**Two-wheel self-balancing robot car for teaching**

**Who and why**
- Schools, colleges and hobbyists who teach control and programming.
- Students program it, push it, load it and see at once whether their control works. It will fall over in every lesson.

**What it must do**
- Balance and drive on two coaxial wheels, and turn on the spot.
- Reach 1 m/s at the tyre, wheels lifted, on a fresh charge.
- When empty, have the torque to recover from a 35° lean.
- Carry 4 kg on a flat top of at least 75 × 65 mm while balancing.
- Pass over a 15 mm high cable cover between its wheels, at any lean at which it still drives.
- Run for an hour of easy driving per charge.
- Have one switch that cuts all battery power.

**Limits**
- Stored in a tray: at most 215 mm wide, 95 mm fore and aft, 160 mm high.
- Mass without payload: at most 1.1 kg.

**Rough handling**
- A fall: 100 N fore and aft against the top edge.
- A hand: 100 N down on the middle of the top.
- A twist of 1 N m on a wheel must not loosen the wheel or its drive.

**Environment**
- Dry indoor floors and desks, room temperature.

**Must work with**
- Our standard charger: 12.6 V, 2 A, 4.0 × 1.7 mm plug.
- The course's add-ons, plugged in without soldering: line tracker, camera, lidar, ultrasonic sensor, display, radio, game pad and one servo. Their plugs have 2.0, 2.5 or 2.54 mm pitch.

**Volume**
- 3,000 a year.

**Design reasoning**

**How much torque keeps it up**

I start with the lean, because it sizes the drives. I expect a body of about 0.85 kg without wheels, its centre of mass some 36 mm above the axle. At 35° it tips with 0.85 × 9.81 × 0.036 × sin 35° = 0.17 N m. The two drives together must give that steadily.

Two 42 mm stepper motors would be simple to control. On the axle of a 65 mm wheel their square bodies leave 32.5 − 21 = 11.5 mm of floor clearance, under the 15 mm asked, and at some 280 g each they break the mass limit. I take brushed 12 V gearmotors of 146 g with 37 mm spur gearboxes and Hall encoders. At 30:1 each gives 0.1 N m steadily, 0.4 N m at peak and 333 rpm unloaded.

The ratio is bounded on both sides. The same motor at 20:1 gives 2 × 0.067 = 0.13 N m, too little for the lean. At 50:1 it turns at 200 rpm, or 0.68 m/s. At 30:1 a 65 mm tyre runs at π × 0.065 × 333/60 = 1.13 m/s. A 48 mm tyre would reach only 0.84 m/s.

The output shaft sits 7 mm off the gearbox's centre. I mount it lowest, which lifts the motor. The lowest metal is then 19.5 mm above the floor, and 17.9 mm at a 40° lean, where firmware cuts the drives. With the shaft level with the motor's axis, it would be 12.5 mm.

Grip also counts. An empty car puts 4.7 N on each tyre, and 0.1 N m at 32.5 mm radius pushes with 3.1 N, so friction must reach 0.66. That calls for rubber tyres.

**Stacking it between the wheels**

The motors lie end to end on one line. Every millimetre of motor length costs two of width, and the car is 192 mm over the tyres. A battery box beside the motors would make the car 37 + 79 = 116 mm deep, so the box goes above them. The 12.6 V charger fixes three lithium-ion cells in series. Standing upright, they would add almost 50 mm of height and break the 160 mm limit, so they lie flat along the axle. Above the box come the controller board and a top plate.

The chassis is a U of 2 mm aluminium 5052-H32, laser cut, bent and powder coated. Its deck is 115 × 80 mm and its two flanges carry the motors. In steel it would weigh nearly three times its 70 g and use up nearly all the spare mass. With 100 N pressed on top, each wheel carries 55 N, 46.5 mm outboard of the box's feet. Where the lead slots leave 66 mm of the deck's width, that makes at most 55 × 46.5 / 44 = 58 MPa, far below yield.

Each motor hangs on six M3 screws. The second motor is the awkward one: only 12 mm remain between the motors' rear ends, and the shaft is 21 mm long. A slot 6.6 mm wide, open at the flange's lower edge, lets the shaft come up from below, and the motor then moves outward only far enough to seat its 6 mm boss.

**A lithium pack in something that falls**

The 2,200 mAh pack sits in a closed box of 1.2 mm steel: a tray with four walls and a lid with front and rear skirts, both laser cut, bent and powder coated. Die-cut foam squeezes the pack on all six sides. Clinched feet hold the tray 4.8 mm above the deck, and the motor leads run in that gap.

Each lead is taped to its motor, rises through a grommet, passes under the box and climbs its rear wall to a socket under the board. The lid's rear skirt is cut away over 58 mm there. The two ears that remain reach farther out than the leads, so a backward fall that reaches the box lands on steel. The battery wires come up through an edged notch and keep their slack flat on the lid. No cable crosses a turning joint.

When the car falls, the chassis's corner tabs touch first, at about 70°. They meet the floor with an edge some 4 mm wide instead of the flange's 2 mm.

**Board and top**

The FR4 board stands on 10 mm spacers pressed into the lid and is clamped by four brass M2.5 standoffs, 35 mm long. That height is room for the plug-in modules. Motor and battery sockets hang under the board, and the add-on sockets sit mostly on its edges and top. Each motor's bridge limits at 3 A. With 1 A for the converter the peak is 7 A, under the 8 A fuse and the pack's 10 A. The slide switch works a transistor that cuts drives and converter.

The top is 5 mm acrylic, laser cut, 88 × 76 mm, with four milled recesses for its screw heads. They are flat-bottomed and 2 mm deep. A 3 mm sheet would keep only 1 mm under the heads, where the standoffs wrench the plate in a fall; this one keeps 3 mm. It doesn't screen the radio below it. A hand on its middle gives 100 × 56/4 = 1,400 N mm, about 5 MPa averaged over the section.

**Wheels**

Six thousand rims a year justify an injection mould. They are ABS, painted blue. The natural-rubber tyres are compression moulded, filled with a die-cut foam strip and glued at their beads. A brass coupling, turned from 12 mm hexagon bar, joins shaft and rim: two M2.5 set screws, one on the shaft's flat, then the hexagon and one M4 screw.

With 4 kg aboard each shaft carries 24 N, 27.5 mm out from the gearbox's face. I estimate that the gearbox bears 50 N in running, but its life at that overhang is to be tested.

**Order of assembly and service**

Grommets, motors with their leads, and couplings go on first. The tray then sets down over the leads and is screwed from below. Pack, lid, board, standoffs, plugs, top plate and wheels follow. To change the pack, I unplug the battery and both motors, undo the four lid screws and lift the lid off with the board and top plate still on it.

**Against the brief**

- Balancing and turning on the spot: each wheel has its own drive and encoder, and the board an attitude sensor. To be tested with the firmware.
- Size: met, 192 × 83 × 141 mm.
- Mass: met by estimate, 965 g without legs and strap, which leaves 135 g for them; to be weighed.
- Speed: met, 1.13 m/s unloaded. Driving speed must stay well below it, to keep some in reserve for catching a lean.
- 35° lean, empty: the torque is met, 0.2 against 0.17 N m. Recovery itself is to be tested.
- 4 kg: missed until the car has legs for it. Plate and chassis carry it, but balance is the weak spot. With the load's centre at the plate, 108 mm above the axle, load and body tip with 4.54 N m × sin(lean). The motors' reaction alone holds 2.5° at rated torque and about 10° at peak, which the motors' fuses allow for seconds only. A tall load gets less. To be tested. If it falls, 4 kg can land on a hand or foot, so loaded runs need clip-on legs fore and aft that catch the car early, firmware that cuts the drives before a leg touches, and a strap over the load. The strap is 20 mm hook-and-loop tape, 600 mm long, packed with the car; it passes under the top plate between the standoffs. The legs' reach, and their clearance over the cable cover at that cut-off, have to be worked out.
- Flat top: met, 88 × 76 mm. On a plain plate the four screw heads would stand 1.4 mm proud, and a flat load would rest on them. In their recesses they lie 2 − 1.4 = 0.6 mm below the top. The fall test must show that the acrylic under the heads doesn't crack.
- Cable cover: met without the legs, 17.9 mm at the worst lean, if the loaded tyres sink less than 2.9 mm; to be measured.
- One hour: easy driving takes about 2 × 0.3 A plus at most 1 A, so 2.2/1.6 = 1.4 h. The blocking diode behind the charging jack stops the charge at about 12.3 V, which costs some of that. To be tested.
- Switch: met, its transistor cuts drives and converter, and the pack feeds nothing else.
- Charger: plug and voltage are met, it has its jack. The pack's maker must confirm 2 A, which is 2/2.2 = 0.9 C.
- Add-ons: each has its socket, but whether all of them fit side by side under the top plate is to be tested. The display lies flat there, and the plate hides it from above while it wears its protective paper.
- Fall: to be tested. Each standoff takes 25 N × 17.5 mm = 440 N mm at its foot. The hexagon bears that easily, but the M2.5 stud doesn't on its own. The narrower seat is the spacer's under the board, 4.2 mm across around a 3 mm hole, with a core radius of 0.79 mm. It needs 25 × 19.1 / 0.79 = 600 N of clamping force to stay shut, and the 1.2 mm lid takes 25 × 27.9 = 700 N mm at each spacer. Whether brass stud and lid bear that has to be worked out first; if not, the studs must be thicker or the lid stiffened.
- Hand: plate and chassis hold; acrylic bears some 70 MPa. The lid holds too, at 50 × 15.4 / 16.8 = 46 MPa against a yield of at least 140. The shafts see 55 N for a moment, above their 50 N running load. To be tested.
- Wheel twist: the motor mounting is met, at 1,000/(6 × 15.5) = 11 N a screw, which friction holds from 11/0.15 = 73 N of clamping. The set screw on the flat sees about 1 kN at the edge of its tip and may mark the shaft. To be tested; if the wheel works loose, the coupling needs a D-shaped bore.
- Dry rooms: met, no part needs a seal. The bridges' heat is still open.

Two electrical points remain open. The bridges' switching times are worked out but untried, and the bridges have no heat cut-out of their own. A bridge can burn on less than the 8 A fuse lets through, so a heat sensor beside the bridges must latch off the slide switch's transistor. Its trip temperature has to be worked out.

The model that follows has no heat sensor or legs yet, and the strap isn't drawn. Release waits for the sensor and the legs, for the earlier cut-off, and for trials in which I overheat a bridge and tip a loaded car.

design.py (build123d, millimetres) builds the pieces and their assembly, and ends with product, the parts list, where each made piece names the folder of its shop programs. Its other words: bodies: what moves as one, the first standing still; joins: how the copies of a body hold; joints: a tree, each at 0 in the pose drawn; holds_by: the pair that keeps a setting, or hand, or load; flexible: thin and springy; stops: copies that meet at the end of a range; couples: gears, screws, belts and cables; rolls: how it runs on the floor; rocks: how it rocks; cables: drawn only; order: each copy with the way it comes from, and how far; show: about six seconds of the product at work; along: threaded on before the wire is fixed; in_place: wound, tied or threaded where it sits; carries: the load of its use; yearly: how many are made in a year; spec: the ratings, loads, sizes and flows of such a product; drives: what moves each axis; tools: tool points with their payload; balances: it walks, flies, swims or balances. Part 1 of 2:

FILE: design.py
"""Two-wheel self-balancing robot car. x runs along the axle, +y is the rear, z is up."""

from math import acos, asin, atan2, cos, degrees, dist, hypot, pi, radians, sin, tan

from build123d import *


UP = (Align.CENTER, Align.CENTER, Align.MIN)
DOWN = (Align.CENTER, Align.CENTER, Align.MAX)
BACK = (Align.CENTER, Align.MIN, Align.MIN)
SIDES = (-1, 1)

# Tyre and its foam insert
TYRE_D, TYRE_W, TRACK = 65, 26, 166
AXLE_Z = TYRE_D / 2
CROWN_W, SHOULDER, SHOULDER_DROP, TREAD_DEPTH, TREAD_PITCHES = 15, 3.2, 2.1, 1.2, 24
SIDEWALL, TYRE_ROOM_D = 2.8, 60
# The tread, across and round the tyre. Each pitch has two hooked blocks that interlock and two shoulder blocks, one of each turned half round.
HOOK_BLOCK = [(-1.9, 0.45), (3.4, 0.45), (5.7, -4.8), (7.5, -1.1), (5.7, 3.8), (-2.4, 3.8)]
HOOK_SIPE = [(-0.7, 1.7), (4.2, 1.7), (5.3, -1)]
SHOULDER_BLOCK = [(15, -3.3), (8.4, -3.7), (6.7, 1.2), (8.1, 3.7), (15, 3.3)]
SHOULDER_SIPES = [[(16, -1.5), (9.8, -1.5), (8.8, 0.9), (9.3, 1.6), (16, 1.6)], [(10.5, -0.4), (14, -0.4)]]
SHOULDER_STAGGER, SHOULDER_LEAN = 5.4, 10  # degrees
HOOK_R, SHOULDER_R, SIPE_W, SIPE_R = 0.9, 1.2, 0.8, 0.5
INSERT_W, INSERT_T, INSERT_ANGLE = 20, 5, 358

# Rim
RIM_D, RIM_LIP, RIM_BORE = 52, 1.2, 45.4
BEAD_D, BARREL_D = 48.4, 50
SPOKE_PAIRS, SPOKE_W, SPOKE_Z, SPOKE_H, SPOKE_SPREAD, SPOKE_RING, ROOT_R = 5, 2, 19, 5.5, 9, 0.15, 0.6
HUB_D, HUB_Z, HUB_TOP, HUB_WEB, HUB_RECESS = 17.6, 7.5, 25, 2, 13
HEX_AF, HEX_PLAY = 12, 0.2  # 12 mm model-car wheel hexagon
DRAFT = 1

# Coupling
COUPLING_X, COUPLING_L, COUPLING_D = 64.5, 18, 11.5
COUPLING_HEX_L, COUPLING_BORE_L, COUPLING_PILOT_D, SET_SCREW_Z, SET_SCREW_D, SET_SCREW_L = 6, 12.5, 5.8, 7.5, 2.5, 3
COUPLING_EDGE, HEX_LEAD = 0.4, 1.1
WHEEL_X = (TRACK - TYRE_W) / 2
HUB_SEAT = COUPLING_X + COUPLING_L - WHEEL_X

# Chassis
CHASSIS_W, CHASSIS_D, CHASSIS_TOP, CHASSIS_T, CHASSIS_R = 115, 80, 63, 2, 2
FLANGE_R = 20
TAB_TIP_X, TAB_KNEE_X, TAB_TIP_TOP, TAB_TIP_Z, TAB_LOW, TAB_CORNER = 42, 49, 59.7, 52, 48, 1.5
TAB_GAP = 0.4  # the cut that parts a tab from the deck and its bend
SPARE_HOLE = (49.5, 26)
LEAD_SLOT = (18, 7)  # passes the lead's plug before the battery box is set on the deck
GROMMET_WALL, GROMMET_LIP = 0.7, 1.2
SHAFT_SLOT, BOSS_PLAY = 6.6, 0.5  # the slot lets the second motor in from below
M2_5_CLEAR, M3_CLEAR, M4_CLEAR, CLINCH_HOLE = 3, 3.4, 4.5, 4.2

# Gearmotor: 37 mm face with six M3 on a 31 mm circle, 6 mm D shaft; z = 0 is its face
FACE_X = CHASSIS_W / 2 - CHASSIS_T
GEARBOX_D, GEARBOX_L, FACE_CIRCLE, FACE_THREAD_L = 37, 21, 31, 4.5
BOSS_D, BOSS_H, SHAFT_OFFSET = 12, 6, 7
SHAFT_D, SHAFT_FLAT, SHAFT_L, FLAT_L, RUNNING_PLAY = 6, 5.5, 21, 12, 0.04
MOTOR_Z = AXLE_Z + SHAFT_OFFSET
CAN_D, CAN_L, CAP_L = 34, 18.5, 3
ENCODER_D, ENCODER_GAP, ENCODER_T, DISC_D, DISC_T, ENCODER_MOUTH = 32, 0.5, 1.5, 14, 3, 15.5
BACK_PLATE_T, COVER_T, BUSH_D, TAIL_D, PIN_D, CLUSTER_HUB_D = 2.5, 0.5, 8, 3, 2, 3.2
PILLAR_D, PILLAR_CIRCLE, PILLAR_ANGLES = 3.6, 30, (58, 210, 330)
CAN_T, ROTOR_SHAFT_D, ROTOR_BUSH_D, STACK_D, STACK_L, STACK_Z = 1, 2, 6, 22, 8, -33
POLE_W, POLE_SHOE, COIL_T, COMMUTATOR_D, FIELD_L, FIELD_ANGLE, AIR_GAP = 3, 1.8, 1.6, 5.5, 11, 130, 0.4
# Gear stages from the rotor on: module, pinion teeth, wheel teeth, the wheel's lower face and width
STAGES = [(0.4, 12, 30, -18.2, 2.5), (0.5, 12, 24, -15.3, 2.5), (0.5, 12, 24, -12.4, 3), (0.5, 12, 36, -9, 4.2)]
PROFILE_SHIFT, BACKLASH, FIRST_PIN_ANGLE, THIRD_PIN_ANGLE = 0.3, 0.06, 25, 125
CAN_END = -GEARBOX_L - CAN_L
ENCODER_FACE = CAN_END - CAP_L - ENCODER_GAP - ENCODER_T
GEAR_FLOOR = BACK_PLATE_T - GEARBOX_L
TAPE_X, TAPE_W, TAPE_T = 20.5, 10, 0.8

# Battery box and pack
BOX_W, BOX_D, BOX_TOP, BOX_T, BOX_R, SKIRT_H = 88, 79, 90.2, 1.2, 1.2, 22
BOX_SCREW_X, BOX_SCREW_Z, BOX_SCREW_HEAD, BOX_SCREW_L = 18, 82.5, 4.7, 4  # the screws end inside their nuts
BOX_FOOT, BOX_FOOT_L, LID_PLAY, BOX_SCREW_HOLE, REAR_SCREW_X = (36.5, 26), 6, 0.3, 3.1, 36
BOX_Z = CHASSIS_TOP + BOX_FOOT_L - BOX_T
TRAY_D = BOX_D - 2 * (BOX_T + LID_PLAY)
LEAD_BAY_W, LEAD_BAY_Y = 58, 35  # the leads rise in this gap of the rear skirt, so that a fall cannot pinch them
WIRE_NOTCH_W, WIRE_NOTCH_Y = 20, 30.5  # lets the battery's wires out through the lid's top
STRIP_L, STRIP_DEPTH, STRIP_WALL = 18, 3, 0.6
CELL_D, CELL_L, CELL_PITCH, SLEEVE_T, STRAP_T, INSULATOR_T = 18.4, 65, 18.6, 0.2, 0.2, 1.1  # 18650 cells
GUARD_SIZE = (50, 2.6, 14)  # protection board
PAD_SIZE, PAD_CORNER = (64, 54, 1), 3  # one under and one over the pack, each squeezed by 0.4
END_PAD_SIZE, PAD_NOTCH = (64, 17, 8), (8, 9)  # before and behind the pack, each squeezed by 0.5; notched for the nuts and the wires
SIDE_PAD_SIZE, WALL_PAD_CORNER = (50, 17, 10), 1  # at the cells' ends, each squeezed by 1.2
PAD_NOTCH_X = (-BOX_SCREW_X, 0, BOX_SCREW_X)
PACK_Y, PACK_Z = -GUARD_SIZE[1] / 2, (BOX_Z + BOX_TOP) / 2
GUARD_Y = PACK_Y + CELL_PITCH + CELL_D / 2 + GUARD_SIZE[1] / 2
PACK_REAR = GUARD_Y + GUARD_SIZE[1] / 2 + SLEEVE_T

# Controller board, standoffs and top plate
BOARD_W, BOARD_D, BOARD_T, BOARD_X, BOARD_CORNER = 92, 55, 1.6, -5, 1.5
POST_PITCH, SPACER_L, POST_L, POST_AF, POST_STUD = (56, 47), 10, 35, 5, 6
BOARD_Z = BOX_TOP - BOX_T + SPACER_L
BOARD_TOP = BOARD_Z + BOARD_T
PLATE_W, PLATE_D, PLATE_T, PLATE_Y, PLATE_CORNER = 88, 76, 5, -5, 1
PLATE_Z = BOARD_TOP + POST_L
PLATE_WINDOW, PLATE_WINDOW_X = (5, 9), -24
PLATE_SLOT, PLATE_SLOT_Y = (13, 2.5), -26.5
PLATE_HOLE_D, PLATE_HOLE = 3, (14, 13)
HEAD_RECESS_D, HEAD_RECESS = 5.5, 2  # sinks the plate screws' heads below the flat top

# Attitude module on its socket and two posts
MODULE_SIZE, MODULE_AT, MODULE_RISE = (16, 21, 1.2), (22.5, 0.5), 11
MODULE_HOLES, MODULE_ROW_X = [(-5.5, -7.5), (-5.5, 7.5)], 6.5

# Side-entry sockets of the PH (2.0 mm) and XH (2.5 mm) patterns: pins, pitch, width, depth, height, legs behind the mouth (None: surface mounted)
SOCKETS = {
    "PH3": (3, 2, 7.9, 7.6, 4.8, 6.25),
    "PH4": (4, 2, 9.9, 7.6, 4.8, 6.25),
    "PH6": (6, 2, 13.9, 7.6, 4.8, 6.25),
    "PH5 flat": (5, 2, 13, 6, 6, None),
    "PH6 flat": (6, 2, 15, 6, 6, None),
    "XH4 flat": (4, 2.5, 15.4, 7, 6.5, None),
}
SOCKET_WALL, SOCKET_ROOM, CONTACT, LEG_L, PLUG_GRIP, PLUG_PRESS = 0.7, 4.6, 0.5, 3, 2, 0.1
HEADER_PITCH, HEADER_H = 2.54, 8.5  # 2.54 mm pin sockets
JACK_SIZE, JACK_BLOCK, JACK_BORE, JACK_PIN, JACK_ROOM = (8.6, 12, 9.5), 3, 4.3, 1.65, 9.5  # for the charger's 4.0 x 1.7 plug
JACK_LEGS = ((0, 11.3), (0, 6.3), (3.6, 8.8))  # centre pin, sleeve and switch contact, from the mouth
XT30_SIZE, XT30_PITCH, XT30_ROOM = (10.2, 9.1, 5.2), 5, 6  # XT30
XT30_INSET, XT30_GRIP, GRIP_GROOVE, GRIP_PITCH = 2, 7, (0.8, 0.4), 1.6  # the grip stands 5 past the board's edge
SWITCH_SIZE, SWITCH_KNOB, SWITCH_THROW = (12.7, 6.6, 6.6), 3.8, 4

LEFT_EDGE, RIGHT_EDGE = BOARD_X - BOARD_W / 2, BOARD_X + BOARD_W / 2
NEAR_MOUTH, FAR_EDGE = 0.8 - BOARD_D / 2, BOARD_D / 2
MOTOR_PORT_X = 17.5
# What is soldered to the board: kind, x, y, turn (0: the mouth faces -y), under the board
PORTS = {
    "camera": ("PH5 flat", -40, NEAR_MOUTH, 0, False),
    "tracker": ("PH6 flat", -40.5, NEAR_MOUTH, 0, True),
    "vision": ("XH4 flat", -15.5, NEAR_MOUTH, 0, False),
    "lidar": ("XH4 flat", 15.5, NEAR_MOUTH, 0, False),
    "sonar": ("1x4", 0, -25, 0, False),
    "servo": ("PH3", RIGHT_EDGE - 0.5, -21.5, 90, False),
    "game pad": ("PH6", RIGHT_EDGE, 7, 90, False),
    "debug": ("PH4", LEFT_EDGE, 4.5, 270, False),
    "switch": ("switch", LEFT_EDGE + 1, -9, 270, False),
    "charger": ("jack", -43.5, FAR_EDGE, 180, False),
    "display": ("1x4", 0, -20.6, 0, False),  # the display lies flat over the middle of the board
    "radio": ("1x6", -25.3, 10.2, 0, False),  # the radio stands upright, or lies flat toward the front
    "spare": ("2x3", -12.6, 9.3, 0, False),
    "attitude": ("1x8", MODULE_AT[0] + MODULE_ROW_X, MODULE_AT[1], 90, False),
    "left motor": ("PH6", -MOTOR_PORT_X, FAR_EDGE, 180, True),
    "right motor": ("PH6", MOTOR_PORT_X, FAR_EDGE, 180, True),
    "battery": ("XT30", 0, FAR_EDGE - XT30_INSET, 180, True),
}

# Leads
CORE_D, CORE_PITCH, CORE_BEND = 1.1, 1.2, 3.8
POWER_WIRE_D, POWER_BEND, BIGHT_Y, BIGHT_Z = 1.8, 5.6, 23, 91.9  # the battery wires' slack lies on the lid
LEAD_TILT, LEAD_LOOP = 22, 4.2  # degrees that the lead lies above the can's widest line, and how far it loops out of its plug
CORE_R = CAN_D / 2 + CORE_PITCH / 2
FOLD_R = CORE_R + 2 * CORE_BEND
LEAD_Y = 19.5
TWIST_Y, TWIST_L, BUNDLE_ANGLES = -4, 26, (180, 120, 240, 60, 300, 0)  # the left lead's half twist under the box
LEAD_X = TAPE_X + TAPE_W - CORE_BEND - 2.5 * CORE_PITCH


def polar(radius, angle, centre=(0, 0)):
    return centre[0] + radius * cos(radians(angle)), centre[1] + radius * sin(radians(angle))


def bearing(start, end):
    return degrees(atan2(end[1] - start[1], end[0] - start[0]))


def corners(x, y):
    return [(a * x, b * y) for a in SIDES for b in SIDES]


def row(count, pitch):
    return [(k - (count - 1) / 2) * pitch for k in range(count)]


POSTS = corners(POST_PITCH[0] / 2, POST_PITCH[1] / 2)
BOX_SCREWS = [(s * x, side) for s in SIDES for x, side in ((BOX_SCREW_X, -1), (REAR_SCREW_X, 1))]  # x, and front or rear
MODULE_POSTS = [(MODULE_AT[0] + x, MODULE_AT[1] + y) for x, y in MODULE_HOLES]
FACE_HOLES = [polar(FACE_CIRCLE / 2, 60 * k) for k in range(6)]
PILLARS = [polar(PILLAR_CIRCLE / 2, angle) for angle in PILLAR_ANGLES]

# Gear centres on the gearbox's face: rotor, three pins, output shaft
SPANS = [module * (pinion + wheel) / 2 for module, pinion, wheel, _, _ in STAGES]
OUTPUT = (0, -SHAFT_OFFSET)
FIRST_PIN, THIRD_PIN = polar(SPANS[0], FIRST_PIN_ANGLE), polar(SPANS[3], THIRD_PIN_ANGLE, OUTPUT)
SECOND_PIN = polar(SPANS[2], bearing(THIRD_PIN, FIRST_PIN) + degrees(acos(dist(THIRD_PIN, FIRST_PIN) / 2 / SPANS[2])), THIRD_PIN)
CENTRES = [(0, 0), FIRST_PIN, SECOND_PIN, THIRD_PIN, OUTPUT]

# Legs that pass through the board: leg diameter, hole diameter, place
LEGS = {
    **{kind: [(CONTACT, 0.75, (x, behind)) for x in row(pins, pitch)] if behind else [] for kind, (pins, pitch, _, _, _, behind) in SOCKETS.items()},
    **{f"{rows}x{pins}": [(0.6, 1, (x, y)) for x in row(pins, HEADER_PITCH) for y in row(rows, HEADER_PITCH)] for rows, pins in ((1, 4), (1, 6), (1, 8), (2, 3))},
    "jack": [(1.3, 1.6, at) for at in JACK_LEGS],
    "XT30": [(1.6, 1.9, (x, 13.1)) for x in row(2, XT30_PITCH)] + [(0.8, 1, (x, 3.1)) for x in row(2, 11)],
    "switch": [(1.3, 1.6, (x, 5)) for x in row(3, 4.7)],
}


def port(name):
    """Where a soldered part sits, from the board's origin on its underside, amid the four standoffs."""
    _, x, y, turn, under = PORTS[name]
    return Pos(x, y, 0 if under else BOARD_T) * Rot(0, 0, turn) * Rot(0, 180 * under, 0)


# ---------------------------------------------------------------- chassis and battery box


def flange_outline():
    """A motor flange below its bend, about the motor's axis."""
    flat = CHASSIS_D / 2 - CHASSIS_R - CHASSIS_T
    top = CHASSIS_TOP - CHASSIS_R - CHASSIS_T - MOTOR_Z
    knee = (flat, TAB_LOW - MOTOR_Z)
    touch = polar(FLANGE_R, bearing((0, 0), knee) - degrees(acos(FLANGE_R / hypot(*knee))))
    with BuildSketch(mode=Mode.PRIVATE) as flange:
        with BuildLine():
            Polyline((0, top), (flat - TAB_GAP, top), (flat - TAB_GAP, top - TAB_GAP), (flat, top - TAB_GAP), knee, touch)
            mirror(about=Plane.YZ)
            ThreePointArc(touch, (0, -FLANGE_R), (-touch[0], touch[1]))
        make_face()
        with Locations(*FACE_HOLES):
            Circle(M3_CLEAR / 2, mode=Mode.SUBTRACT)
        with Locations(OUTPUT):
            Circle((BOSS_D + BOSS_PLAY) / 2, mode=Mode.SUBTRACT)
            Rectangle(SHAFT_SLOT, FLANGE_R, align=(Align.CENTER, Align.MAX), mode=Mode.SUBTRACT)
    return flange.sketch


def tab_outline():
    """The flat of a corner tab, in x and z. Past its bend it rises to run close under the deck."""
    root = FACE_X - CHASSIS_R
    top = CHASSIS_TOP - CHASSIS_T - TAB_GAP
    neck = top - CHASSIS_R
    with BuildSketch(mode=Mode.PRIVATE) as tab:
        Polygon((root, TAB_LOW), (root, neck), (root - TAB_GAP, top), (TAB_TIP_X, TAB_TIP_TOP), (TAB_TIP_X, TAB_TIP_Z), (TAB_KNEE_X, TAB_LOW), align=None)
        fillet(tab.vertices().filter_by_position(Axis.X, 0, TAB_KNEE_X), TAB_CORNER)
    return tab.sketch


def deck_openings():
    """Holes for the battery box's feet and slots for the motor leads."""
    with BuildSketch(mode=Mode.PRIVATE) as openings:
        with Locations(*corners(*BOX_FOOT)):
            Circle(M3_CLEAR / 2)
        with Locations(*corners(LEAD_X, LEAD_Y)):
            SlotOverall(*LEAD_SLOT)
    return openings.sketch


def channel(width, height, wall, radius):
    """The section of a sheet bent to a U that is open downward; its outer top lies at 0."""
    hanging = (Align.CENTER, Align.MAX)
    with BuildSketch(mode=Mode.PRIVATE) as section:
        RectangleRounded(width, 3 * height, radius + wall, align=hanging)
        with Locations((0, -wall)):
            RectangleRounded(width - 2 * wall, 3 * height, radius, align=hanging, mode=Mode.SUBTRACT)
        Rectangle(2 * width, height, align=hanging, mode=Mode.INTERSECT)
    return section.sketch


def on_wall(x, side, y, z):
    """A place on the box's front or rear wall; its z points outward."""
    return Pos(x, side * y, z) * Rot(-90 * side, 0, 0)


def make_chassis():
    """The origin is the middle of the deck's top."""
    bend = CHASSIS_R + CHASSIS_T
    with BuildPart() as chassis:
        with BuildSketch(Plane.XZ):
            add(channel(CHASSIS_W, bend, CHASSIS_T, CHASSIS_R))
        extrude(amount=CHASSIS_D / 2, both=True)
        with BuildSketch(Plane.YZ.offset(FACE_X), Plane.YZ.offset(-CHASSIS_W / 2)):
            with Locations((0, MOTOR_Z - CHASSIS_TOP)):
                add(flange_outline())
        extrude(amount=CHASSIS_T, dir=(1, 0, 0))
        with BuildSketch(Plane.XY.offset(TAB_LOW - CHASSIS_TOP)):  # the tabs' bends
            RectangleRounded(CHASSIS_W, CHASSIS_D, bend)
            RectangleRounded(2 * FACE_X, CHASSIS_D - 2 * CHASSIS_T, CHASSIS_R, mode=Mode.SUBTRACT)
            Rectangle(CHASSIS_W - 2 * bend, 2 * CHASSIS_D, mode=Mode.SUBTRACT)
            Rectangle(2 * CHASSIS_W, CHASSIS_D - 2 * bend, mode=Mode.SUBTRACT)
        extrude(amount=CHASSIS_TOP - bend - TAB_GAP - TAB_LOW)
        with BuildSketch(Plane.XZ.offset(CHASSIS_D / 2), Plane.XZ.offset(CHASSIS_T - CHASSIS_D / 2)):
            with Locations((0, -CHASSIS_TOP)):
                add(tab_outline())
            mirror(about=Plane.YZ)
        extrude(amount=CHASSIS_T, dir=(0, 1, 0))
        with BuildSketch():
            add(deck_openings())
            with Locations(*corners(*SPARE_HOLE)):
                Circle(M3_CLEAR / 2)
        extrude(amount=-CHASSIS_T, mode=Mode.SUBTRACT)
    return chassis.part


def make_battery_tray():
    """The origin is the middle of the floor's underside. Its walls stand inside the lid."""
    bend = BOX_R + BOX_T
    side_h = BOX_TOP - BOX_T - BOX_Z
    with BuildPart() as tray:
        with BuildSketch(Plane.YZ):  # floor, front and rear wall
            add(channel(TRAY_D, side_h - BOX_R, BOX_T, BOX_R), rotation=180)
        extrude(amount=BOX_W / 2 - bend, both=True)
        with BuildSketch(Plane.XZ):  # bends of the side walls
            add(channel(BOX_W, bend, BOX_T, BOX_R), rotation=180)
        extrude(amount=TRAY_D / 2 - bend, both=True)
        with BuildSketch(Plane.YZ.offset(BOX_W / 2 - BOX_T), Plane.YZ.offset(-BOX_W / 2)) as side:
            with Locations((0, bend)):
                Rectangle(TRAY_D, side_h - bend, align=(Align.CENTER, Align.MIN))
            fillet(side.vertices().group_by(Axis.Y)[-1], bend)
        extrude(amount=BOX_T, dir=(1, 0, 0))
        with Locations(*corners(*BOX_FOOT)):
            Cylinder(CLINCH_HOLE / 2, BOX_T, align=UP, mode=Mode.SUBTRACT)
        with Locations(*[on_wall(x, side, TRAY_D / 2, BOX_SCREW_Z - BOX_Z) for x, side in BOX_SCREWS]):
            Hole(CLINCH_HOLE / 2, BOX_T)
    return tray.part


def make_battery_lid():
    """The origin is the middle of its top."""
    with BuildPart() as lid:
        with BuildSketch(Plane.YZ):
            add(channel(BOX_D, SKIRT_H, BOX_T, BOX_R))
        extrude(amount=BOX_W / 2, both=True)
        with Locations(*POSTS):
            Cylinder(CLINCH_HOLE / 2, BOX_T, align=DOWN, mode=Mode.SUBTRACT)
        with Locations(*[on_wall(x, side, BOX_D / 2, BOX_SCREW_Z - BOX_TOP) for x, side in BOX_SCREWS]):
            CounterSinkHole(BOX_SCREW_HOLE / 2, BOX_SCREW_HEAD / 2, BOX_T, 90)
        for width, y in ((LEAD_BAY_W, LEAD_BAY_Y), (WIRE_NOTCH_W, WIRE_NOTCH_Y)):
            with Locations((0, y, -SKIRT_H)):
                Box(width, BOX_D, SKIRT_H, align=BACK, mode=Mode.SUBTRACT)
    return lid.part


def make_battery_pad():
    with BuildPart() as pad:
        with BuildSketch():
            RectangleRounded(*PAD_SIZE[:2], PAD_CORNER)
        extrude(amount=PAD_SIZE[2])
    return pad.part


def make_end_pad():
    """Firm foam on the tray's front or rear wall; z = 0 is its glued face."""
    length, height, thickness = END_PAD_SIZE
    with BuildPart() as pad:
        with BuildSketch() as outline:
            Rectangle(length, height)
            with Locations(*[(x, height / 2) for x in PAD_NOTCH_X]):
                Rectangle(*PAD_NOTCH, align=(Align.CENTER, Align.MAX), mode=Mode.SUBTRACT)
            fillet(outline.vertices(), WALL_PAD_CORNER)
        extrude(amount=thickness)
    return pad.part


def make_side_pad():
    """Firm foam on a side wall of the tray; z = 0 is its glued face."""
    with BuildPart() as pad:
        with BuildSketch():
            RectangleRounded(*SIDE_PAD_SIZE[:2], WALL_PAD_CORNER)
        extrude(amount=SIDE_PAD_SIZE[2])
    return pad.part


def make_slot_grommet():
    """z = 0 is the deck's top."""
    with BuildPart() as grommet:
        with BuildSketch(Plane.XY.offset(GROMMET_WALL)):
            SlotOverall(*[size + 2 * GROMMET_LIP for size in LEAD_SLOT])
            SlotOverall(*[size - 2 * GROMMET_WALL for size in LEAD_SLOT], mode=Mode.SUBTRACT)
        extrude(amount=-CHASSIS_T - 2 * GROMMET_WALL)
        fillet(grommet.edges().filter_by(Plane.XY), GROMMET_WALL / 2)
        with BuildSketch():  # groove for the deck
            Rectangle(2 * LEAD_SLOT[0], LEAD_SLOT[0])
            SlotOverall(*LEAD_SLOT, mode=Mode.SUBTRACT)
        extrude(amount=-CHASSIS_T, mode=Mode.SUBTRACT)
    return grommet.part


def make_edge_strip():
    """A channel over a sheet's edge, which lies at z = 0."""
    with BuildPart() as strip:
        with BuildSketch(Plane.YZ):
            with Locations((0, STRIP_WALL)):
                RectangleRounded(BOX_T + 2 * STRIP_WALL, STRIP_DEPTH, STRIP_WALL / 2, align=(Align.CENTER, Align.MAX))
            Rectangle(BOX_T, STRIP_DEPTH, align=(Align.CENTER, Align.MAX), mode=Mode.SUBTRACT)
        extrude(amount=STRIP_L / 2, both=True)
    return strip.part


def make_top_plate():
    """The origin lies on the underside, amid the four standoffs."""
    with BuildPart() as plate:
        with BuildSketch():
            with Locations((0, PLATE_Y)):
                RectangleRounded(PLATE_W, PLATE_D, PLATE_CORNER)
                with Locations((PLATE_WINDOW_X, 0)):
                    Rectangle(*PLATE_WINDOW, mode=Mode.SUBTRACT)
                with Locations(*[(s * PLATE_HOLE[0], s * PLATE_HOLE[1]) for s in SIDES]):
                    Circle(PLATE_HOLE_D / 2, mode=Mode.SUBTRACT)
            with Locations((0, PLATE_SLOT_Y)):
                Rectangle(*PLATE_SLOT, mode=Mode.SUBTRACT)
            with Locations(*POSTS):
                Circle(PLATE_HOLE_D / 2, mode=Mode.SUBTRACT)
        extrude(amount=PLATE_T)
        with Locations(*[(x, y, PLATE_T) for x, y in POSTS]):
            Cylinder(HEAD_RECESS_D / 2, HEAD_RECESS, align=DOWN, mode=Mode.SUBTRACT)
    return plate.part


def make_board():
    """The origin lies on the underside, amid the four standoffs."""
    with BuildPart() as board:
        with BuildSketch():
            with Locations((BOARD_X, 0)):
                RectangleRounded(BOARD_W, BOARD_D, BOARD_CORNER)
            with Locations(*POSTS, *MODULE_POSTS):
                Circle(M2_5_CLEAR / 2, mode=Mode.SUBTRACT)
            for name, (kind, *_) in PORTS.items():
                for _, hole, at in LEGS[kind]:
                    with Locations(tuple((port(name) * Pos(*at)).position)[:2]):
                        Circle(hole / 2, mode=Mode.SUBTRACT)
        extrude(amount=BOARD_T)
    return board.part


# ---------------------------------------------------------------- wheel; z runs outward from its inner face


def tread_block(outline, corner, sipes):
    """A block of the tread with round corners, less its sipes, which are given by their inner edges."""
    with BuildSketch(mode=Mode.PRIVATE) as block:
        Polygon(*outline, align=None)
        fillet(block.vertices(), corner)
        for way in sipes:
            with BuildLine(mode=Mode.PRIVATE) as sipe:
                FilletPolyline(*way, radius=SIPE_R) if len(way) > 2 else Line(*way)
            add(Face(sipe.wire().offset_2d(SIPE_W, side=Side.LEFT)), mode=Mode.SUBTRACT)
    return block.sketch


def make_tyre():
    radius, middle = TYRE_D / 2, TYRE_W / 2
    crown = (TYRE_W - CROWN_W) / 2
    floor = radius - TREAD_DEPTH
    wall_top = radius - 3.5
    blocks = [(tread_block(HOOK_BLOCK, HOOK_R, [HOOK_SIPE]), 0, 0), (tread_block(SHOULDER_BLOCK, SHOULDER_R, SHOULDER_SIPES), SHOULDER_STAGGER, SHOULDER_LEAN)]
    with BuildPart() as pitch:
        for s in SIDES:
            for block, stagger, lean in blocks:
                with BuildSketch(Plane((*polar(radius + 0.2, -s * stagger), middle), x_dir=(0, 0, s), z_dir=(*polar(1, -s * stagger), 0))):
                    add(block)
                extrude(amount=5, dir=(*polar(-cos(radians(lean)), -s * stagger), -s * sin(radians(lean))))
        with BuildSketch(Plane.XZ.rotated((0, 0, 180))):  # the tread's crown and shoulders
            with BuildLine():
                root = [(radius - SHOULDER_DROP, 0.4), (wall_top, 0.4), (floor - 0.6, SIDEWALL - 0.3)]
                Polyline(*root, *[(r, TYRE_W - z) for r, z in root[::-1]])
                TangentArc((radius, crown), root[0], tangent=(0, -1))
                Line((radius, crown), (radius, TYRE_W - crown))
                TangentArc((radius, TYRE_W - crown), (radius - SHOULDER_DROP, TYRE_W - 0.4), tangent=(0, 1))
            make_face()
        revolve(axis=Axis.Z, mode=Mode.INTERSECT)
    with BuildPart() as tyre:
        with BuildSketch(Plane.XZ):  # carcass and beads
            with BuildLine():
                bead = [(wall_top, 0), (RIM_D / 2 + 0.1, 0), (RIM_D / 2 + 0.1, RIM_LIP), (BEAD_D / 2, RIM_LIP)]
                Polyline(*bead, *[(r, TYRE_W - z) for r, z in bead[::-1]])
                RadiusArc((wall_top, 0), (floor, SHOULDER), -4)
                Line((floor, SHOULDER), (floor, TYRE_W - SHOULDER))
                RadiusArc((floor, TYRE_W - SHOULDER), (wall_top, TYRE_W), -4)
            make_face()
            with Locations((TYRE_ROOM_D / 2, middle)):  # room for the foam
                RectangleRounded(TYRE_ROOM_D / 2, TYRE_W - 2 * SIDEWALL, 0.6, align=(Align.MAX, Align.CENTER), mode=Mode.SUBTRACT)
        revolve(axis=Axis.Z)
        add([pitch.part.rotate(Axis.Z, 360 * k / TREAD_PITCHES, transform=True) for k in range(TREAD_PITCHES)])
    return tyre.part


def make_tyre_insert():
    """A foam strip rolled to a ring."""
    with BuildPart() as insert:
        with BuildSketch(Plane.XZ):
            with Locations((BARREL_D / 2, 0)):
                Rectangle(INSERT_T, INSERT_W, align=(Align.MIN, Align.CENTER))
        revolve(axis=Axis.Z, revolution_arc=INSERT_ANGLE)
    return insert.part


def make_rim():
    slope = tan(radians(DRAFT))
    bore, hub, groove = RIM_BORE / 2, HUB_D / 2, SIDEWALL + 0.1
    web_top = HUB_SEAT + HUB_WEB
    with BuildPart() as rim:
        with BuildSketch(Plane.XZ) as barrel:
            seat = [(RIM_D / 2, 0), (RIM_D / 2, RIM_LIP - 0.1), (BEAD_D / 2, RIM_LIP), (BEAD_D / 2, groove), (BARREL_D / 2, groove + 0.1)]
            Polygon((bore, SPOKE_Z), (bore + SPOKE_Z * slope, 0), *seat, *[(r, TYRE_W - z) for r, z in seat[::-1]], (bore + (TYRE_W - SPOKE_Z) * slope, TYRE_W), align=None)
            levels = barrel.vertices().group_by(Axis.Y)
            fillet([levels[end].sort_by(Axis.X)[0] for end in (0, -1)], 0.8)
        revolve(axis=Axis.Z)
        with Locations((0, 0, SPOKE_Z)):
            Cylinder(bore + 1, SPOKE_H, align=UP)
            Cylinder(hub - 1, SPOKE_H, align=UP, mode=Mode.SUBTRACT)
        with BuildSketch(-Plane.XY.offset(SPOKE_Z + SPOKE_H)) as windows:  # what is left between them are the spokes
            Circle(bore - SPOKE_RING)
            Circle(hub + SPOKE_RING, mode=Mode.SUBTRACT)
            for s in SIDES:
                root, tip = (hub - 1.5, s * SPOKE_W), polar(bore + 0.9, s * SPOKE_SPREAD * 1.4)
                with PolarLocations(0, SPOKE_PAIRS, 90):
                    with Locations(Pos(*root) * Rot(0, 0, bearing(root, tip))):
                        Rectangle(dist(root, tip), SPOKE_W, align=(Align.MIN, Align.CENTER), mode=Mode.SUBTRACT)
            fillet(windows.edges().filter_by(GeomType.LINE).vertices(), ROOT_R)
        extrude(amount=SPOKE_H, taper=DRAFT, mode=Mode.SUBTRACT)
        with BuildSketch(Plane.XZ) as boss:  # hub
            Polygon((M4_CLEAR / 2, HUB_Z), (hub - (SPOKE_Z - HUB_Z) * slope, HUB_Z), (hub, SPOKE_Z), (hub - (HUB_TOP - SPOKE_Z) * slope, HUB_TOP),
                    (HUB_RECESS / 2 + (HUB_TOP - web_top) * slope, HUB_TOP), (HUB_RECESS / 2, web_top), (M4_CLEAR / 2, web_top), align=None)
            fillet(boss.vertices().sort_by_distance((HUB_RECESS / 2, web_top))[0], ROOT_R)
        revolve(axis=Axis.Z)
        with BuildSketch(Plane.XY.offset(HUB_SEAT)):  # socket for the coupling's hexagon
            RegularPolygon((HEX_AF + HEX_PLAY) / 2, 6, major_radius=False)
        extrude(amount=HUB_Z - HUB_SEAT, taper=-DRAFT / 2, mode=Mode.SUBTRACT)
        with Locations((0, 0, HUB_Z)):  # lead-in
            Cone(HEX_AF / 2 + 0.8, HEX_AF / 2 - 0.2, 1, align=UP, mode=Mode.SUBTRACT)
    return rim.part


def make_coupling():
    """z = 0 is the end that slides on the shaft."""
    corner, hex_z, edge = HEX_AF / 2 / cos(pi / 6) + 0.1, COUPLING_L - COUPLING_HEX_L, COUPLING_EDGE
    pilot, pilot_end = COUPLING_PILOT_D / 2, COUPLING_BORE_L + 0.5
    with BuildPart() as coupling:
        with BuildSketch(Plane.XZ):
            outside = [(COUPLING_D / 2 - edge, 0), (COUPLING_D / 2, edge), (COUPLING_D / 2, hex_z), (corner, hex_z), (corner, COUPLING_L - HEX_LEAD), (corner - HEX_LEAD, COUPLING_L)]
            end_thread = [(2.2, COUPLING_L), (2, COUPLING_L - 0.2), (2, pilot_end + (pilot - 2) * tan(radians(31)))]  # M4
            bore = [(pilot, pilot_end), (pilot, COUPLING_BORE_L), (SHAFT_D / 2, COUPLING_BORE_L), (SHAFT_D / 2, edge), (SHAFT_D / 2 + edge, 0)]
            Polygon(*outside, *end_thread, *bore, align=None)
        revolve(axis=Axis.Z)
        with BuildSketch():
            RegularPolygon(HEX_AF / 2, 6, major_radius=False)
        extrude(amount=COUPLING_L, mode=Mode.INTERSECT)
        with Locations(*[Pos(0, 0, SET_SCREW_Z) * way for way in (Rot(90, 0, 0), Rot(0, 90, 0))]):  # two set screws, one on the shaft's flat
            Cylinder(SET_SCREW_D / 2, COUPLING_D, align=UP, mode=Mode.SUBTRACT)
    return coupling.part


# ---------------------------------------------------------------- the bought gearmotor; the origin is the middle of its face


def teeth(module, count, shift, tooth_at):
    """Outline of a 20 degree involute gear with one tooth at that angle."""
    pitch, pressure = module * count / 2, radians(20)
    base, tip, root = pitch * cos(pressure), pitch + module * (1 + shift), pitch - module * (1.25 - shift)
    thick = module * (pi / 2 + 2 * shift * tan(pressure)) - BACKLASH / 2

    def flank(radius, side, tooth):
        roll = acos(min(base / radius, 1))
        half = thick / 2 / pitch + tan(pressure) - pressure - tan(roll) + roll
        return polar(radius, tooth_at + 360 * tooth / count + side * degrees(half))

    with BuildSketch(mode=Mode.PRIVATE) as gear:
        with BuildLine():
            for k in range(count):
                for side in SIDES:
                    ThreePointArc(*[flank(radius, side, k) for radius in (base, (base + tip) / 2, tip)])
                Line(flank(tip, -1, k), flank(tip, 1, k))
                Polyline(flank(base, 1, k), flank(root, 1, k), flank(root, -1, k + 1), flank(base, -1, k + 1))
        make_face()
    return gear.sketch


def pinion_of(stage):
    module, count, *_ = STAGES[stage]
    return teeth(module, count, PROFILE_SHIFT, bearing(CENTRES[stage], CENTRES[stage + 1]))


def wheel_of(stage):
    module, _, count, *_ = STAGES[stage]
    return teeth(module, count, -PROFILE_SHIFT, bearing(CENTRES[stage + 1], CENTRES[stage]) + 180 / count)


def make_gearbox_frame():
    """Die-cast front plate with its boss and three pillars, and the clusters' fixed pins."""
    with BuildPart() as frame:
        Cylinder(GEARBOX_D / 2, 2, align=DOWN)
        Cylinder(GEARBOX_D / 2 - COVER_T, FACE_THREAD_L, align=DOWN)
        with Locations(OUTPUT):
            Cylinder(BOSS_D / 2, BOSS_H, align=UP)
        chamfer(frame.edges().group_by(Axis.Z)[-1], 0.5)
        with Locations(OUTPUT):
            Cylinder(BUSH_D / 2, 2 * BOSS_H, mode=Mode.SUBTRACT)
        with Locations(*PILLARS):
            Cylinder(PILLAR_D / 2, -GEAR_FLOOR, align=DOWN)
        with Locations(*[(x, y, GEAR_FLOOR) for x, y in PILLARS]):
            Cylinder(1, 4, align=UP, mode=Mode.SUBTRACT)
        with Locations(*CENTRES[1:4]):
            Cylinder(PIN_D / 2 - RUNNING_PLAY / 2, GEARBOX_L - 0.5, align=DOWN)
        with Locations(*FACE_HOLES):
            Cylinder(1.5, FACE_THREAD_L, align=DOWN, mode=Mode.SUBTRACT)
    return frame.part


def make_output_bush():
    with BuildPart() as bush:
        with Locations((0, 0, BOSS_H)):
            Cylinder(BUSH_D / 2, BOSS_H + FACE_THREAD_L, align=DOWN)
        Hole(SHAFT_D / 2)
    return bush.part


def make_gearbox_back():
    with BuildPart() as plate:
        with Locations((0, 0, -GEARBOX_L)):
            Cylinder(GEARBOX_D / 2, 1, align=UP)
            Cylinder(GEARBOX_D / 2 - COVER_T, BACK_PLATE_T, align=UP)
        Hole(BUSH_D / 2)
        with Locations(OUTPUT):
            Hole(TAIL_D / 2)
        with Locations(*CENTRES[1:4]):
            Hole(PIN_D / 2 - RUNNING_PLAY / 2)
        with Locations(*[Pos(x, y, -GEARBOX_L) * Rot(180, 0, 0) for x, y in PILLARS]):
            CounterSinkHole(1, 1.9, BACK_PLATE_T, 90)
    return plate.part


def make_gearbox_cover():
    with BuildPart() as cover:
        with Locations((0, 0, -2)):
            Cylinder(GEARBOX_D / 2, GEARBOX_L - 3, align=DOWN)
        chamfer(cover.edges().filter_by(GeomType.CIRCLE), 0.3)
        Hole(GEARBOX_D / 2 - COVER_T)
    return cover.part


def make_cluster(stage):
    """The wheel of one stage joined to the pinion of the next, on a sleeve."""
    low, width = STAGES[stage][3:]
    with BuildPart() as cluster:
        with Locations((0, 0, GEAR_FLOOR + 0.1)):
            Cylinder(CLUSTER_HUB_D / 2, -GEAR_FLOOR - FACE_THREAD_L - 0.2, align=UP)
        with BuildSketch(Plane.XY.offset(low)):
            add(wheel_of(stage))
        extrude(amount=width)
        with BuildSketch(Plane.XY.offset(low + width)):
            add(pinion_of(stage + 1))
        extrude(amount=sum(STAGES[stage + 1][3:]) + 0.1 - low - width)
        Hole(PIN_D / 2)
    return cluster.part


def make_output_shaft():
    low, width = STAGES[3][3:]
    with BuildPart() as shaft:
        with Locations((0, 0, low)):
            Cylinder((SHAFT_D - RUNNING_PLAY) / 2, SHAFT_L - low, align=UP)
            Cylinder(TAIL_D / 2 + 0.8, low - GEAR_FLOOR - 0.1, align=DOWN)
            Cylinder((TAIL_D - RUNNING_PLAY) / 2, low + GEARBOX_L - 0.3, align=DOWN)
            Cylinder(BUSH_D / 2, -low - FACE_THREAD_L - 0.1, align=UP)  # thrust face
        chamfer(shaft.edges().group_by(Axis.Z)[-1], 0.4)
        with BuildSketch(Plane.XY.offset(low)):
            add(wheel_of(3))
        extrude(amount=width)
        with Locations((0, SHAFT_D / 2 - SHAFT_FLAT, SHAFT_L - FLAT_L)):
            Box(SHAFT_D, SHAFT_D, FLAT_L, align=(Align.CENTER, Align.MAX, Align.MIN), mode=Mode.SUBTRACT)
    return shaft.part


def make_motor_can():
    with BuildPart() as can:
        with Locations((0, 0, -GEARBOX_L)):
            Cylinder(CAN_D / 2, CAN_L, align=DOWN)
        fillet(can.edges().group_by(Axis.Z)[-1], 0.8)
        with Locations((0, 0, -GEARBOX_L - CAN_T)):
            Cylinder(CAN_D / 2 - CAN_T, CAN_L, align=DOWN, mode=Mode.SUBTRACT)
            Cylinder(BUSH_D / 2, CAN_T + 2, align=UP)
        Hole(ROTOR_BUSH_D / 2)
    return can.part


def make_rotor_bush():
    with BuildPart() as bush:
        Cylinder(ROTOR_BUSH_D / 2, CAN_T + 1, align=UP)
        Hole(ROTOR_SHAFT_D / 2)
    return bush.part


def make_field_magnet():
    with BuildPart() as magnet:
        with BuildSketch(Plane.XZ):
            with Locations((STACK_D / 2 + AIR_GAP, STACK_Z + STACK_L / 2)):
                Rectangle((CAN_D - STACK_D) / 2 - CAN_T - AIR_GAP, FIELD_L, align=(Align.MIN, Align.CENTER))
        revolve(axis=Axis.Z, revolution_arc=FIELD_ANGLE)
    return magnet.part


def make_end_cap():
    """With the two brush holders and the terminals that carry the encoder board."""
    with BuildPart() as cap:
        with Locations((0, 0, CAN_END)):
            Cylinder(CAN_D / 2, CAP_L, align=DOWN)
            Cylinder(CAN_D / 2 - CAN_T, 1.5, align=UP)
        with Locations((0, 0, CAN_END - 1)):
            Cylinder(CAN_D / 2 - CAN_T - 1.5, 3, align=UP, mode=Mode.SUBTRACT)
            with PolarLocations(COMMUTATOR_D / 2 + 0.05, 2, 90):
                Box(CAN_D / 2 - COMMUTATOR_D / 2 - 2, 2.5, 3.5, align=(Align.MIN, Align.CENTER, Align.MIN))
        with Locations((0, 0, CAN_END - CAP_L)):
            with PolarLocations(12, 2, 90):
                Box(1.5, 4, ENCODER_GAP, align=DOWN)
                Box(0.5, 2, ENCODER_GAP + ENCODER_T + 1, align=DOWN)
        Hole(ROTOR_BUSH_D / 2)
    return cap.part


def make_rotor():
    """Shaft, three-pole stack, commutator and pinion."""
    low, width = STAGES[0][3:]
    with BuildPart() as rotor:
        with BuildSketch(Plane.XY.offset(STACK_Z)):
            Circle(STACK_D / 2)
            Circle(STACK_D / 2 - POLE_SHOE, mode=Mode.SUBTRACT)
            with PolarLocations(STACK_D / 2, 3, 60):
                Rectangle(3 * POLE_SHOE, 2.5, mode=Mode.SUBTRACT)
            with PolarLocations(0, 3):
                Rectangle(STACK_D / 2 - 1, POLE_W, align=(Align.MIN, Align.CENTER))
            Circle(COMMUTATOR_D / 2)
        extrude(amount=STACK_L)
        with Locations((0, 0, low)):
            Cylinder((ROTOR_SHAFT_D - RUNNING_PLAY) / 2, low - ENCODER_FACE + DISC_T + 2, align=DOWN)
        with Locations((0, 0, CAN_END - 0.9)):
            Cylinder(COMMUTATOR_D / 2, 4, align=UP)
            Cylinder(ROTOR_SHAFT_D, CAN_L - CAN_T + 0.8, align=UP)  # thrust sleeve
        with BuildSketch(Plane.XY.offset(low - 0.1)):
            add(pinion_of(0))
        extrude(amount=width + 0.2)
    return rotor.part


def make_rotor_coil():
    with BuildPart() as coil:
        with BuildSketch(Plane.YZ.offset(COMMUTATOR_D / 2 + 0.3)):
            with Locations((0, STACK_Z + STACK_L / 2)):
                RectangleRounded(POLE_W + 2 * COIL_T, STACK_L + 2 * COIL_T, COIL_T)
                Rectangle(POLE_W, STACK_L, mode=Mode.SUBTRACT)
        extrude(amount=5.4)
    return coil.part


def make_encoder_board():
    """With its two Hall sensors, which stand beside the magnet disc."""
    with BuildPart() as board:
        with Locations((0, 0, ENCODER_FACE)):
            Cylinder(ENCODER_D / 2, ENCODER_T, align=UP)
            with PolarLocations(DISC_D / 2 + 1.5, 2, 135, 180):
                Box(1.5, 4, DISC_T + 1.5, align=DOWN)
            with PolarLocations(12, 2, 90):
                Box(0.5, 2, ENCODER_T, align=UP, mode=Mode.SUBTRACT)
        Hole(ROTOR_SHAFT_D)
    return board.part


def make_encoder_disc():
    with BuildPart() as disc:
        with Locations((0, 0, ENCODER_FACE - 1.5)):
            Cylinder(DISC_D / 2, DISC_T, align=DOWN)
            Hole((ROTOR_SHAFT_D - RUNNING_PLAY) / 2)
    return disc.part


def make_tape():
    """Cloth tape wound round the motor's can and its lead."""
    radius = CAN_D / 2 + 0.03
    bulge = (CAN_D / 2 + CORE_PITCH + 0.1, 3 * CORE_PITCH + 0.1)
    touch = polar(radius, bearing((0, 0), bulge) + degrees(acos(radius / hypot(*bulge))))
    with BuildPart() as tape:
        with BuildSketch(mode=Mode.PRIVATE) as inside:
            with BuildLine():
                Polyline((touch[0], -touch[1]), (bulge[0], -bulge[1]), bulge, touch)
                ThreePointArc(touch, (-radius, 0), (touch[0], -touch[1]))
            make_face()
        with BuildSketch():
            offset(inside.sketch, TAPE_T)
            add(inside.sketch, mode=Mode.SUBTRACT)
        extrude(amount=TAPE_W)
    return tape.part


# ---------------------------------------------------------------- the bought battery pack


def make_cell():
    with BuildPart() as cell:
        Cylinder(CELL_D / 2, CELL_L)
        fillet(cell.edges().filter_by(GeomType.CIRCLE), 0.5)
    return cell.part


def make_cell_strap():
    with BuildPart() as strap:
        Box(STRAP_T, CELL_PITCH + 8, 8)
    return strap.part


def make_pack_insulator():
    """Fibre board over the cells' ends."""
    with BuildPart() as insulator:
        with BuildSketch(Plane.YZ):
            SlotCenterToCenter(2 * CELL_PITCH, CELL_D)
        extrude(amount=INSULATOR_T / 2, both=True)
    return insulator.part


def make_pack_guard():
    with BuildPart() as guard:
        Box(*GUARD_SIZE)
    return guard.part


def make_pack_sleeve():
    with BuildPart() as sleeve:
        for grow, mode in ((SLEEVE_T, Mode.ADD), (0, Mode.SUBTRACT)):
            with BuildSketch(Plane.YZ):
                SlotCenterToCenter(2 * CELL_PITCH, CELL_D + 2 * grow)
                with Locations((CELL_PITCH, 0)):
                    Rectangle(CELL_D / 2 + GUARD_SIZE[1] + grow, GUARD_SIZE[2] + 2 * grow, align=(Align.MIN, Align.CENTER))
            extrude(amount=CELL_L / 2 + STRAP_T + INSULATOR_T + grow, both=True, mode=mode)
        with BuildSketch(Plane.YZ):  # the shrunk ends stay open
            SlotCenterToCenter(2 * CELL_PITCH, 6)
        extrude(amount=CELL_L, both=True, mode=Mode.SUBTRACT)
    return sleeve.part


# ---------------------------------------------------------------- sockets and plugs; the origin is the foot of the mouth


def legs_of(kind):
    """The solder legs of a part, standing down from its foot."""
    with BuildPart(mode=Mode.PRIVATE) as legs:
        for leg, _, at in LEGS[kind]:
            with Locations((*at, 1)):
                Cylinder(leg / 2, LEG_L + 1, align=DOWN)
    return legs.part


def make_socket(kind, legs=True):
    pins, pitch, width, depth, height, behind = SOCKETS[kind]
    with BuildPart() as socket:
        Box(width, depth, height, align=BACK)
        with Locations((0, 0, SOCKET_WALL)):
            Box(width - 2 * SOCKET_WALL, SOCKET_ROOM, height - 2 * SOCKET_WALL, align=BACK, mode=Mode.SUBTRACT)
        with Locations(*[(s * (pins - 1) * pitch / 2, 0, height - SOCKET_WALL) for s in SIDES]):  # keyways
            Box(1.2, SOCKET_ROOM - 1.5, SOCKET_WALL, align=BACK, mode=Mode.SUBTRACT)
        with Locations(*[(x, 1.2, (height - CONTACT) / 2) for x in row(pins, pitch)]):
            Box(CONTACT, SOCKET_ROOM, CONTACT, align=BACK)
        if not behind:  # solder tails and hold-down tabs
            with Locations(*[(x, depth, 0) for x in row(pins, pitch)]):
                Box(CONTACT, 2.5, 0.3, align=BACK)
            with Locations((0, 0.3, 0)):
                with GridLocations(width + 0.8, 0, 2, 1):
                    Box(0.8, 3, height * 0.6, align=BACK)
        elif legs:
            add(legs_of(kind))
    return socket.part


def make_motor_plug():
    pins, pitch, width, _, height, _ = SOCKETS["PH6"]
    with BuildPart() as plug:
        with Locations((0, 0, SOCKET_WALL)):
            Box(width - 2 * SOCKET_WALL + PLUG_PRESS, SOCKET_ROOM, height - 2 * SOCKET_WALL, align=BACK)
        with Locations((0, -PLUG_GRIP, 0.3)):
            Box(width, PLUG_GRIP, height - 0.3, align=BACK)
        with Locations(*[(s * (pins - 1) * pitch / 2, 0, height - SOCKET_WALL) for s in SIDES]):  # keys
            Box(1, SOCKET_ROOM - 1.7, SOCKET_WALL, align=BACK)
        with Locations(*[(x, 1, (height - CONTACT) / 2) for x in row(pins, pitch)]):
            Box(CONTACT, SOCKET_ROOM, CONTACT, align=BACK, mode=Mode.SUBTRACT)
    return plug.part


def xt30_key(inset):
    """The section of an XT30 housing, cut off at one end so that it goes in one way only."""
    width, _, height = XT30_SIZE
    with BuildSketch(mode=Mode.PRIVATE) as key:
        with Locations((0, height / 2)):
            Rectangle(width - 2 * inset, height - 2 * inset)
        chamfer(key.vertices().group_by(Axis.X)[-1], 1)
    return key.sketch


def make_battery_socket():
    width, depth, height = XT30_SIZE
    with BuildPart() as socket:
        with BuildSketch(Plane.XZ):
            add(xt30_key(0))
        extrude(amount=depth, dir=(0, 1, 0))
        with Locations((0, 2, 0)):
            Box(width + 3, 2.2, 1.5, align=BACK)
        with BuildSketch(Plane.XZ):
            add(xt30_key(0.6))
        extrude(amount=XT30_ROOM, dir=(0, 1, 0), mode=Mode.SUBTRACT)
        with Locations(*[(x, depth, 0.5) for x in row(2, XT30_PITCH)]):
            Box(2, 5, height / 2, align=BACK)
        add(legs_of("XT30"))
    return socket.part


def make_battery_plug():
    """Its grooved grip is moulded over the solder cups and the wires' ends."""
    width, _, height = XT30_SIZE
    with BuildPart() as plug:
        for inset, length in ((0.6 - PLUG_PRESS / 2, -XT30_ROOM), (0, XT30_GRIP)):
            with BuildSketch(Plane.XZ):
                add(xt30_key(inset))
            extrude(amount=length, dir=(0, -1, 0))
        with Locations(*[(s * width / 2, k * GRIP_PITCH - XT30_GRIP, 0) for s in SIDES for k in (1, 2, 3)]):
            Box(2 * GRIP_GROOVE[1], GRIP_GROOVE[0], height, align=UP, mode=Mode.SUBTRACT)
    return plug.part


def make_pin_socket(kind):
    rows, pins = map(int, kind.split("x"))
    with BuildPart() as socket:
        Box(pins * HEADER_PITCH, rows * HEADER_PITCH, HEADER_H, align=UP)
        with Locations((0, 0, HEADER_H)):
            with GridLocations(HEADER_PITCH, HEADER_PITCH, pins, rows):
                Box(1, 1, 6.5, align=DOWN, mode=Mode.SUBTRACT)
        add(legs_of(kind))
    return socket.part


def make_charge_jack():
    width, depth, height = JACK_SIZE
    axis = height - width / 2
    with BuildPart() as jack:
        Box(width, depth, height - 0.5, align=BACK)
        fillet(jack.edges().filter_by(Axis.Y).group_by(Axis.Z)[-1], 4)
        Box(width, JACK_BLOCK, height, align=BACK)
        with BuildSketch(Plane.XZ.offset(-depth)):  # the centre pin's terminal and rivet
            with Locations((0, axis)):
                Circle(JACK_PIN)
                Rectangle(JACK_PIN, axis, align=(Align.CENTER, Align.MAX))
        extrude(amount=0.4, dir=(0, 1, 0))
        with BuildSketch(Plane.XZ):
            with Locations((0, axis)):
                Circle(JACK_BORE / 2)
                Circle(JACK_PIN / 2, mode=Mode.SUBTRACT)
        extrude(amount=JACK_ROOM, dir=(0, 1, 0), mode=Mode.SUBTRACT)
        add(legs_of("jack"))
    return jack.part

def make_switch_case():
    width, depth, height = SWITCH_SIZE
    with BuildPart() as case:
        Box(width, depth, height, align=BACK)
        with Locations((0, 0, (height - SWITCH_KNOB) / 2 - 0.1)):
            Box(SWITCH_KNOB + SWITCH_THROW, 1, SWITCH_KNOB + 0.2, align=BACK, mode=Mode.SUBTRACT)
        with Locations((0, 0.5, 0.9)):
            Box(width - 0.6, 2.2, height - 1.8, align=BACK, mode=Mode.SUBTRACT)
        add(legs_of("switch"))
    return case.part


def make_switch_slider():
    height = SWITCH_SIZE[2]
    with BuildPart() as slider:
        with Locations((0, -3.5, (height - SWITCH_KNOB) / 2)):
            Box(SWITCH_KNOB, 5, SWITCH_KNOB, align=BACK)
        with Locations((0, 0.55, 0.95)):
            Box(SWITCH_KNOB + SWITCH_THROW, 2.1, height - 1.9, align=BACK)
    return slider.part


def make_attitude_module():
    """MPU-6050 breakout with its regulator, chip parts and eight pins."""
    with BuildPart() as module:
        Box(*MODULE_SIZE, align=UP)
        with Locations(*MODULE_HOLES):
            Hole(1.5)
        with Locations((0, 0, MODULE_SIZE[2])):
            Box(4, 4, 0.9, align=UP)
            with Locations((1, 7.5)):
                Box(1.6, 2.9, 1.2, align=UP)
            with Locations((1, -6)):
                with GridLocations(2.6, 2, 2, 3):
                    Box(1.6, 0.8, 0.6, align=UP)
            with Locations((-5, 0)):
                with GridLocations(0, 2, 1, 3):
                    Box(2, 1.2, 0.9, align=UP)
        with Locations((MODULE_ROW_X, 0, 0)):
            Box(HEADER_PITCH, 8 * HEADER_PITCH, MODULE_RISE - HEADER_H, align=DOWN)
            with Locations(*[(0, y, MODULE_SIZE[2] + 1) for y in row(8, HEADER_PITCH)]):
                Box(0.64, 0.64, 10.5, align=DOWN)
    return module.part


# ---------------------------------------------------------------- standard fasteners


def make_standoff(length, stud=0):
    """Brass hexagon standoff M2.5, with a stud or tapped right through."""
    with BuildPart() as standoff:
        Cylinder(0.59 * POST_AF, length, align=UP)
        chamfer(standoff.edges().filter_by(GeomType.CIRCLE), 0.4)
        with BuildSketch():
            RegularPolygon(POST_AF / 2, 6, major_radius=False, rotation=30)
        extrude(amount=length, mode=Mode.INTERSECT)
        with Locations((0, 0, length)):
            Hole(1.25, stud or length)
        if stud:
            Cylinder(1.25, stud, align=DOWN)
    return standoff.part


def make_clinch_standoff(thread, length):
    with BuildPart() as standoff:
        Cylinder(CLINCH_HOLE / 2, length, align=UP)
        Hole(thread / 2)
    return standoff.part


def make_clinch_nut():
    with BuildPart() as nut:
        Cylinder(3.15, 1.5, align=UP)
        Cylinder(CLINCH_HOLE / 2, 0.9, align=DOWN)
        Hole(1.25)
    return nut.part


def cross_recess(span):
    with BuildSketch(mode=Mode.PRIVATE) as cross:
        Rectangle(span, span / 4)
        Rectangle(span / 4, span)
    return cross.sketch


def make_pan_screw(thread, length, head_d, head_h):
    """ISO 7045."""
    with BuildPart() as screw:
        Cylinder(head_d / 2, head_h, align=UP)
        fillet(screw.edges().group_by(Axis.Z)[-1], head_h / 2)
        Cylinder(thread / 2, length, align=DOWN)
        with BuildSketch(Plane.XY.offset(head_h)):
            add(cross_recess(thread))
        extrude(amount=-head_h / 2, mode=Mode.SUBTRACT)
    return screw.part


def make_button_screw(thread, length, head_d, head_h):
    """ISO 7380."""
    with BuildPart() as screw:
        with BuildSketch(Plane.XZ):
            with BuildLine():
                Polyline((0.2 * head_d, head_h), (0, head_h), (0, -length), (thread / 2, -length), (thread / 2, 0), (head_d / 2, 0), (head_d / 2, 0.2))
                RadiusArc((head_d / 2, 0.2), (0.2 * head_d, head_h), -0.55 * head_d)
            make_face()
        revolve(axis=Axis.Z)
        with BuildSketch(Plane.XY.offset(head_h)):
            RegularPolygon(0.3 * thread, 6, major_radius=False)
        extrude(amount=-0.7 * head_h, mode=Mode.SUBTRACT)
    return screw.part


def make_countersunk_screw(thread, length, head_d):
    """ISO 7046."""
    with BuildPart() as screw:
        Cylinder(thread / 2, length, align=DOWN)
        Cone(thread / 2, head_d / 2, (head_d - thread) / 2, align=DOWN)
        with BuildSketch():
            add(cross_recess(thread))
        extrude(amount=-0.35 * thread, mode=Mode.SUBTRACT)
    return screw.part


def make_set_screw():
    """ISO 4026."""
    with BuildPart() as screw:
        Cylinder(SET_SCREW_D / 2, SET_SCREW_L, align=DOWN)
        chamfer(screw.edges().group_by(Axis.Z)[0], 0.3)
        with BuildSketch():
            RegularPolygon(0.65, 6, major_radius=False)
        extrude(amount=-1.2, mode=Mode.SUBTRACT)
    return screw.part


# ---------------------------------------------------------------- assembly; of a pair, copy 1 is the left one

OUTWARD = [Rot(0, 0, 90 - 90 * s) * Location(Plane.YZ) for s in SIDES]
MOTORS = [Pos(s * FACE_X, 0, MOTOR_Z) * way for s, way in zip(SIDES, OUTWARD)]
AXLES = [Pos(0, 0, AXLE_Z) * way * Rot(0, 0, turn) for way, turn in zip(OUTWARD, (-90, 0))]
ENCODER_PORT = Pos(ENCODER_MOUTH, 0, ENCODER_FACE) * Rot(0, 0, 90) * Rot(0, 180, 0)
ON_BOARD = {name: Pos(0, 0, BOARD_Z) * port(name) for name in PORTS}
SET_SCREWS = [Rot(90, 0, 0) * Pos(0, 0, SHAFT_FLAT - SHAFT_D / 2 + SET_SCREW_L), Rot(0, 90, 0) * Pos(0, 0, (SHAFT_D - RUNNING_PLAY) / 2 + SET_SCREW_L)]
MODULE_Z = BOARD_TOP + MODULE_RISE

if __name__ == "__main__":
    tyre, insert, rim, coupling = make_tyre(), make_tyre_insert(), make_rim(), make_coupling()
    frame, output_bush, gearbox_back, gearbox_cover = make_gearbox_frame(), make_output_bush(), make_gearbox_back(), make_gearbox_cover()
    clusters, output_shaft = [make_cluster(stage) for stage in range(3)], make_output_shaft()
    can, rotor_bush, field_magnet, end_cap = make_motor_can(), make_rotor_bush(), make_field_magnet(), make_end_cap()
    rotor, coil, encoder_board, encoder_disc = make_rotor(), make_rotor_coil(), make_encoder_board(), make_encoder_disc()
    encoder_socket, motor_plug, tape = make_socket("PH6", legs=False), make_motor_plug(), make_tape()
    cell, strap, insulator, pad = make_cell(), make_cell_strap(), make_pack_insulator(), make_battery_pad()
    end_pad, side_pad, grommet = make_end_pad(), make_side_pad(), make_slot_grommet()
    six_way, sensor_socket = make_socket("PH6"), make_socket("XH4 flat")
    foot, spacer, nut = make_clinch_standoff(3, BOX_FOOT_L), make_clinch_standoff(2.5, SPACER_L), make_clinch_nut()
    post, module_post = make_standoff(POST_L, POST_STUD), make_standoff(MODULE_RISE)
    m3_screw, wheel_screw, set_screw = make_pan_screw(3, 6, 5.6, 2.4), make_pan_screw(4, 6, 8, 3.1), make_set_screw()
    plate_screw, module_screw = make_button_screw(2.5, 8, 4.7, 1.4), make_button_screw(2.5, 5, 4.7, 1.4)
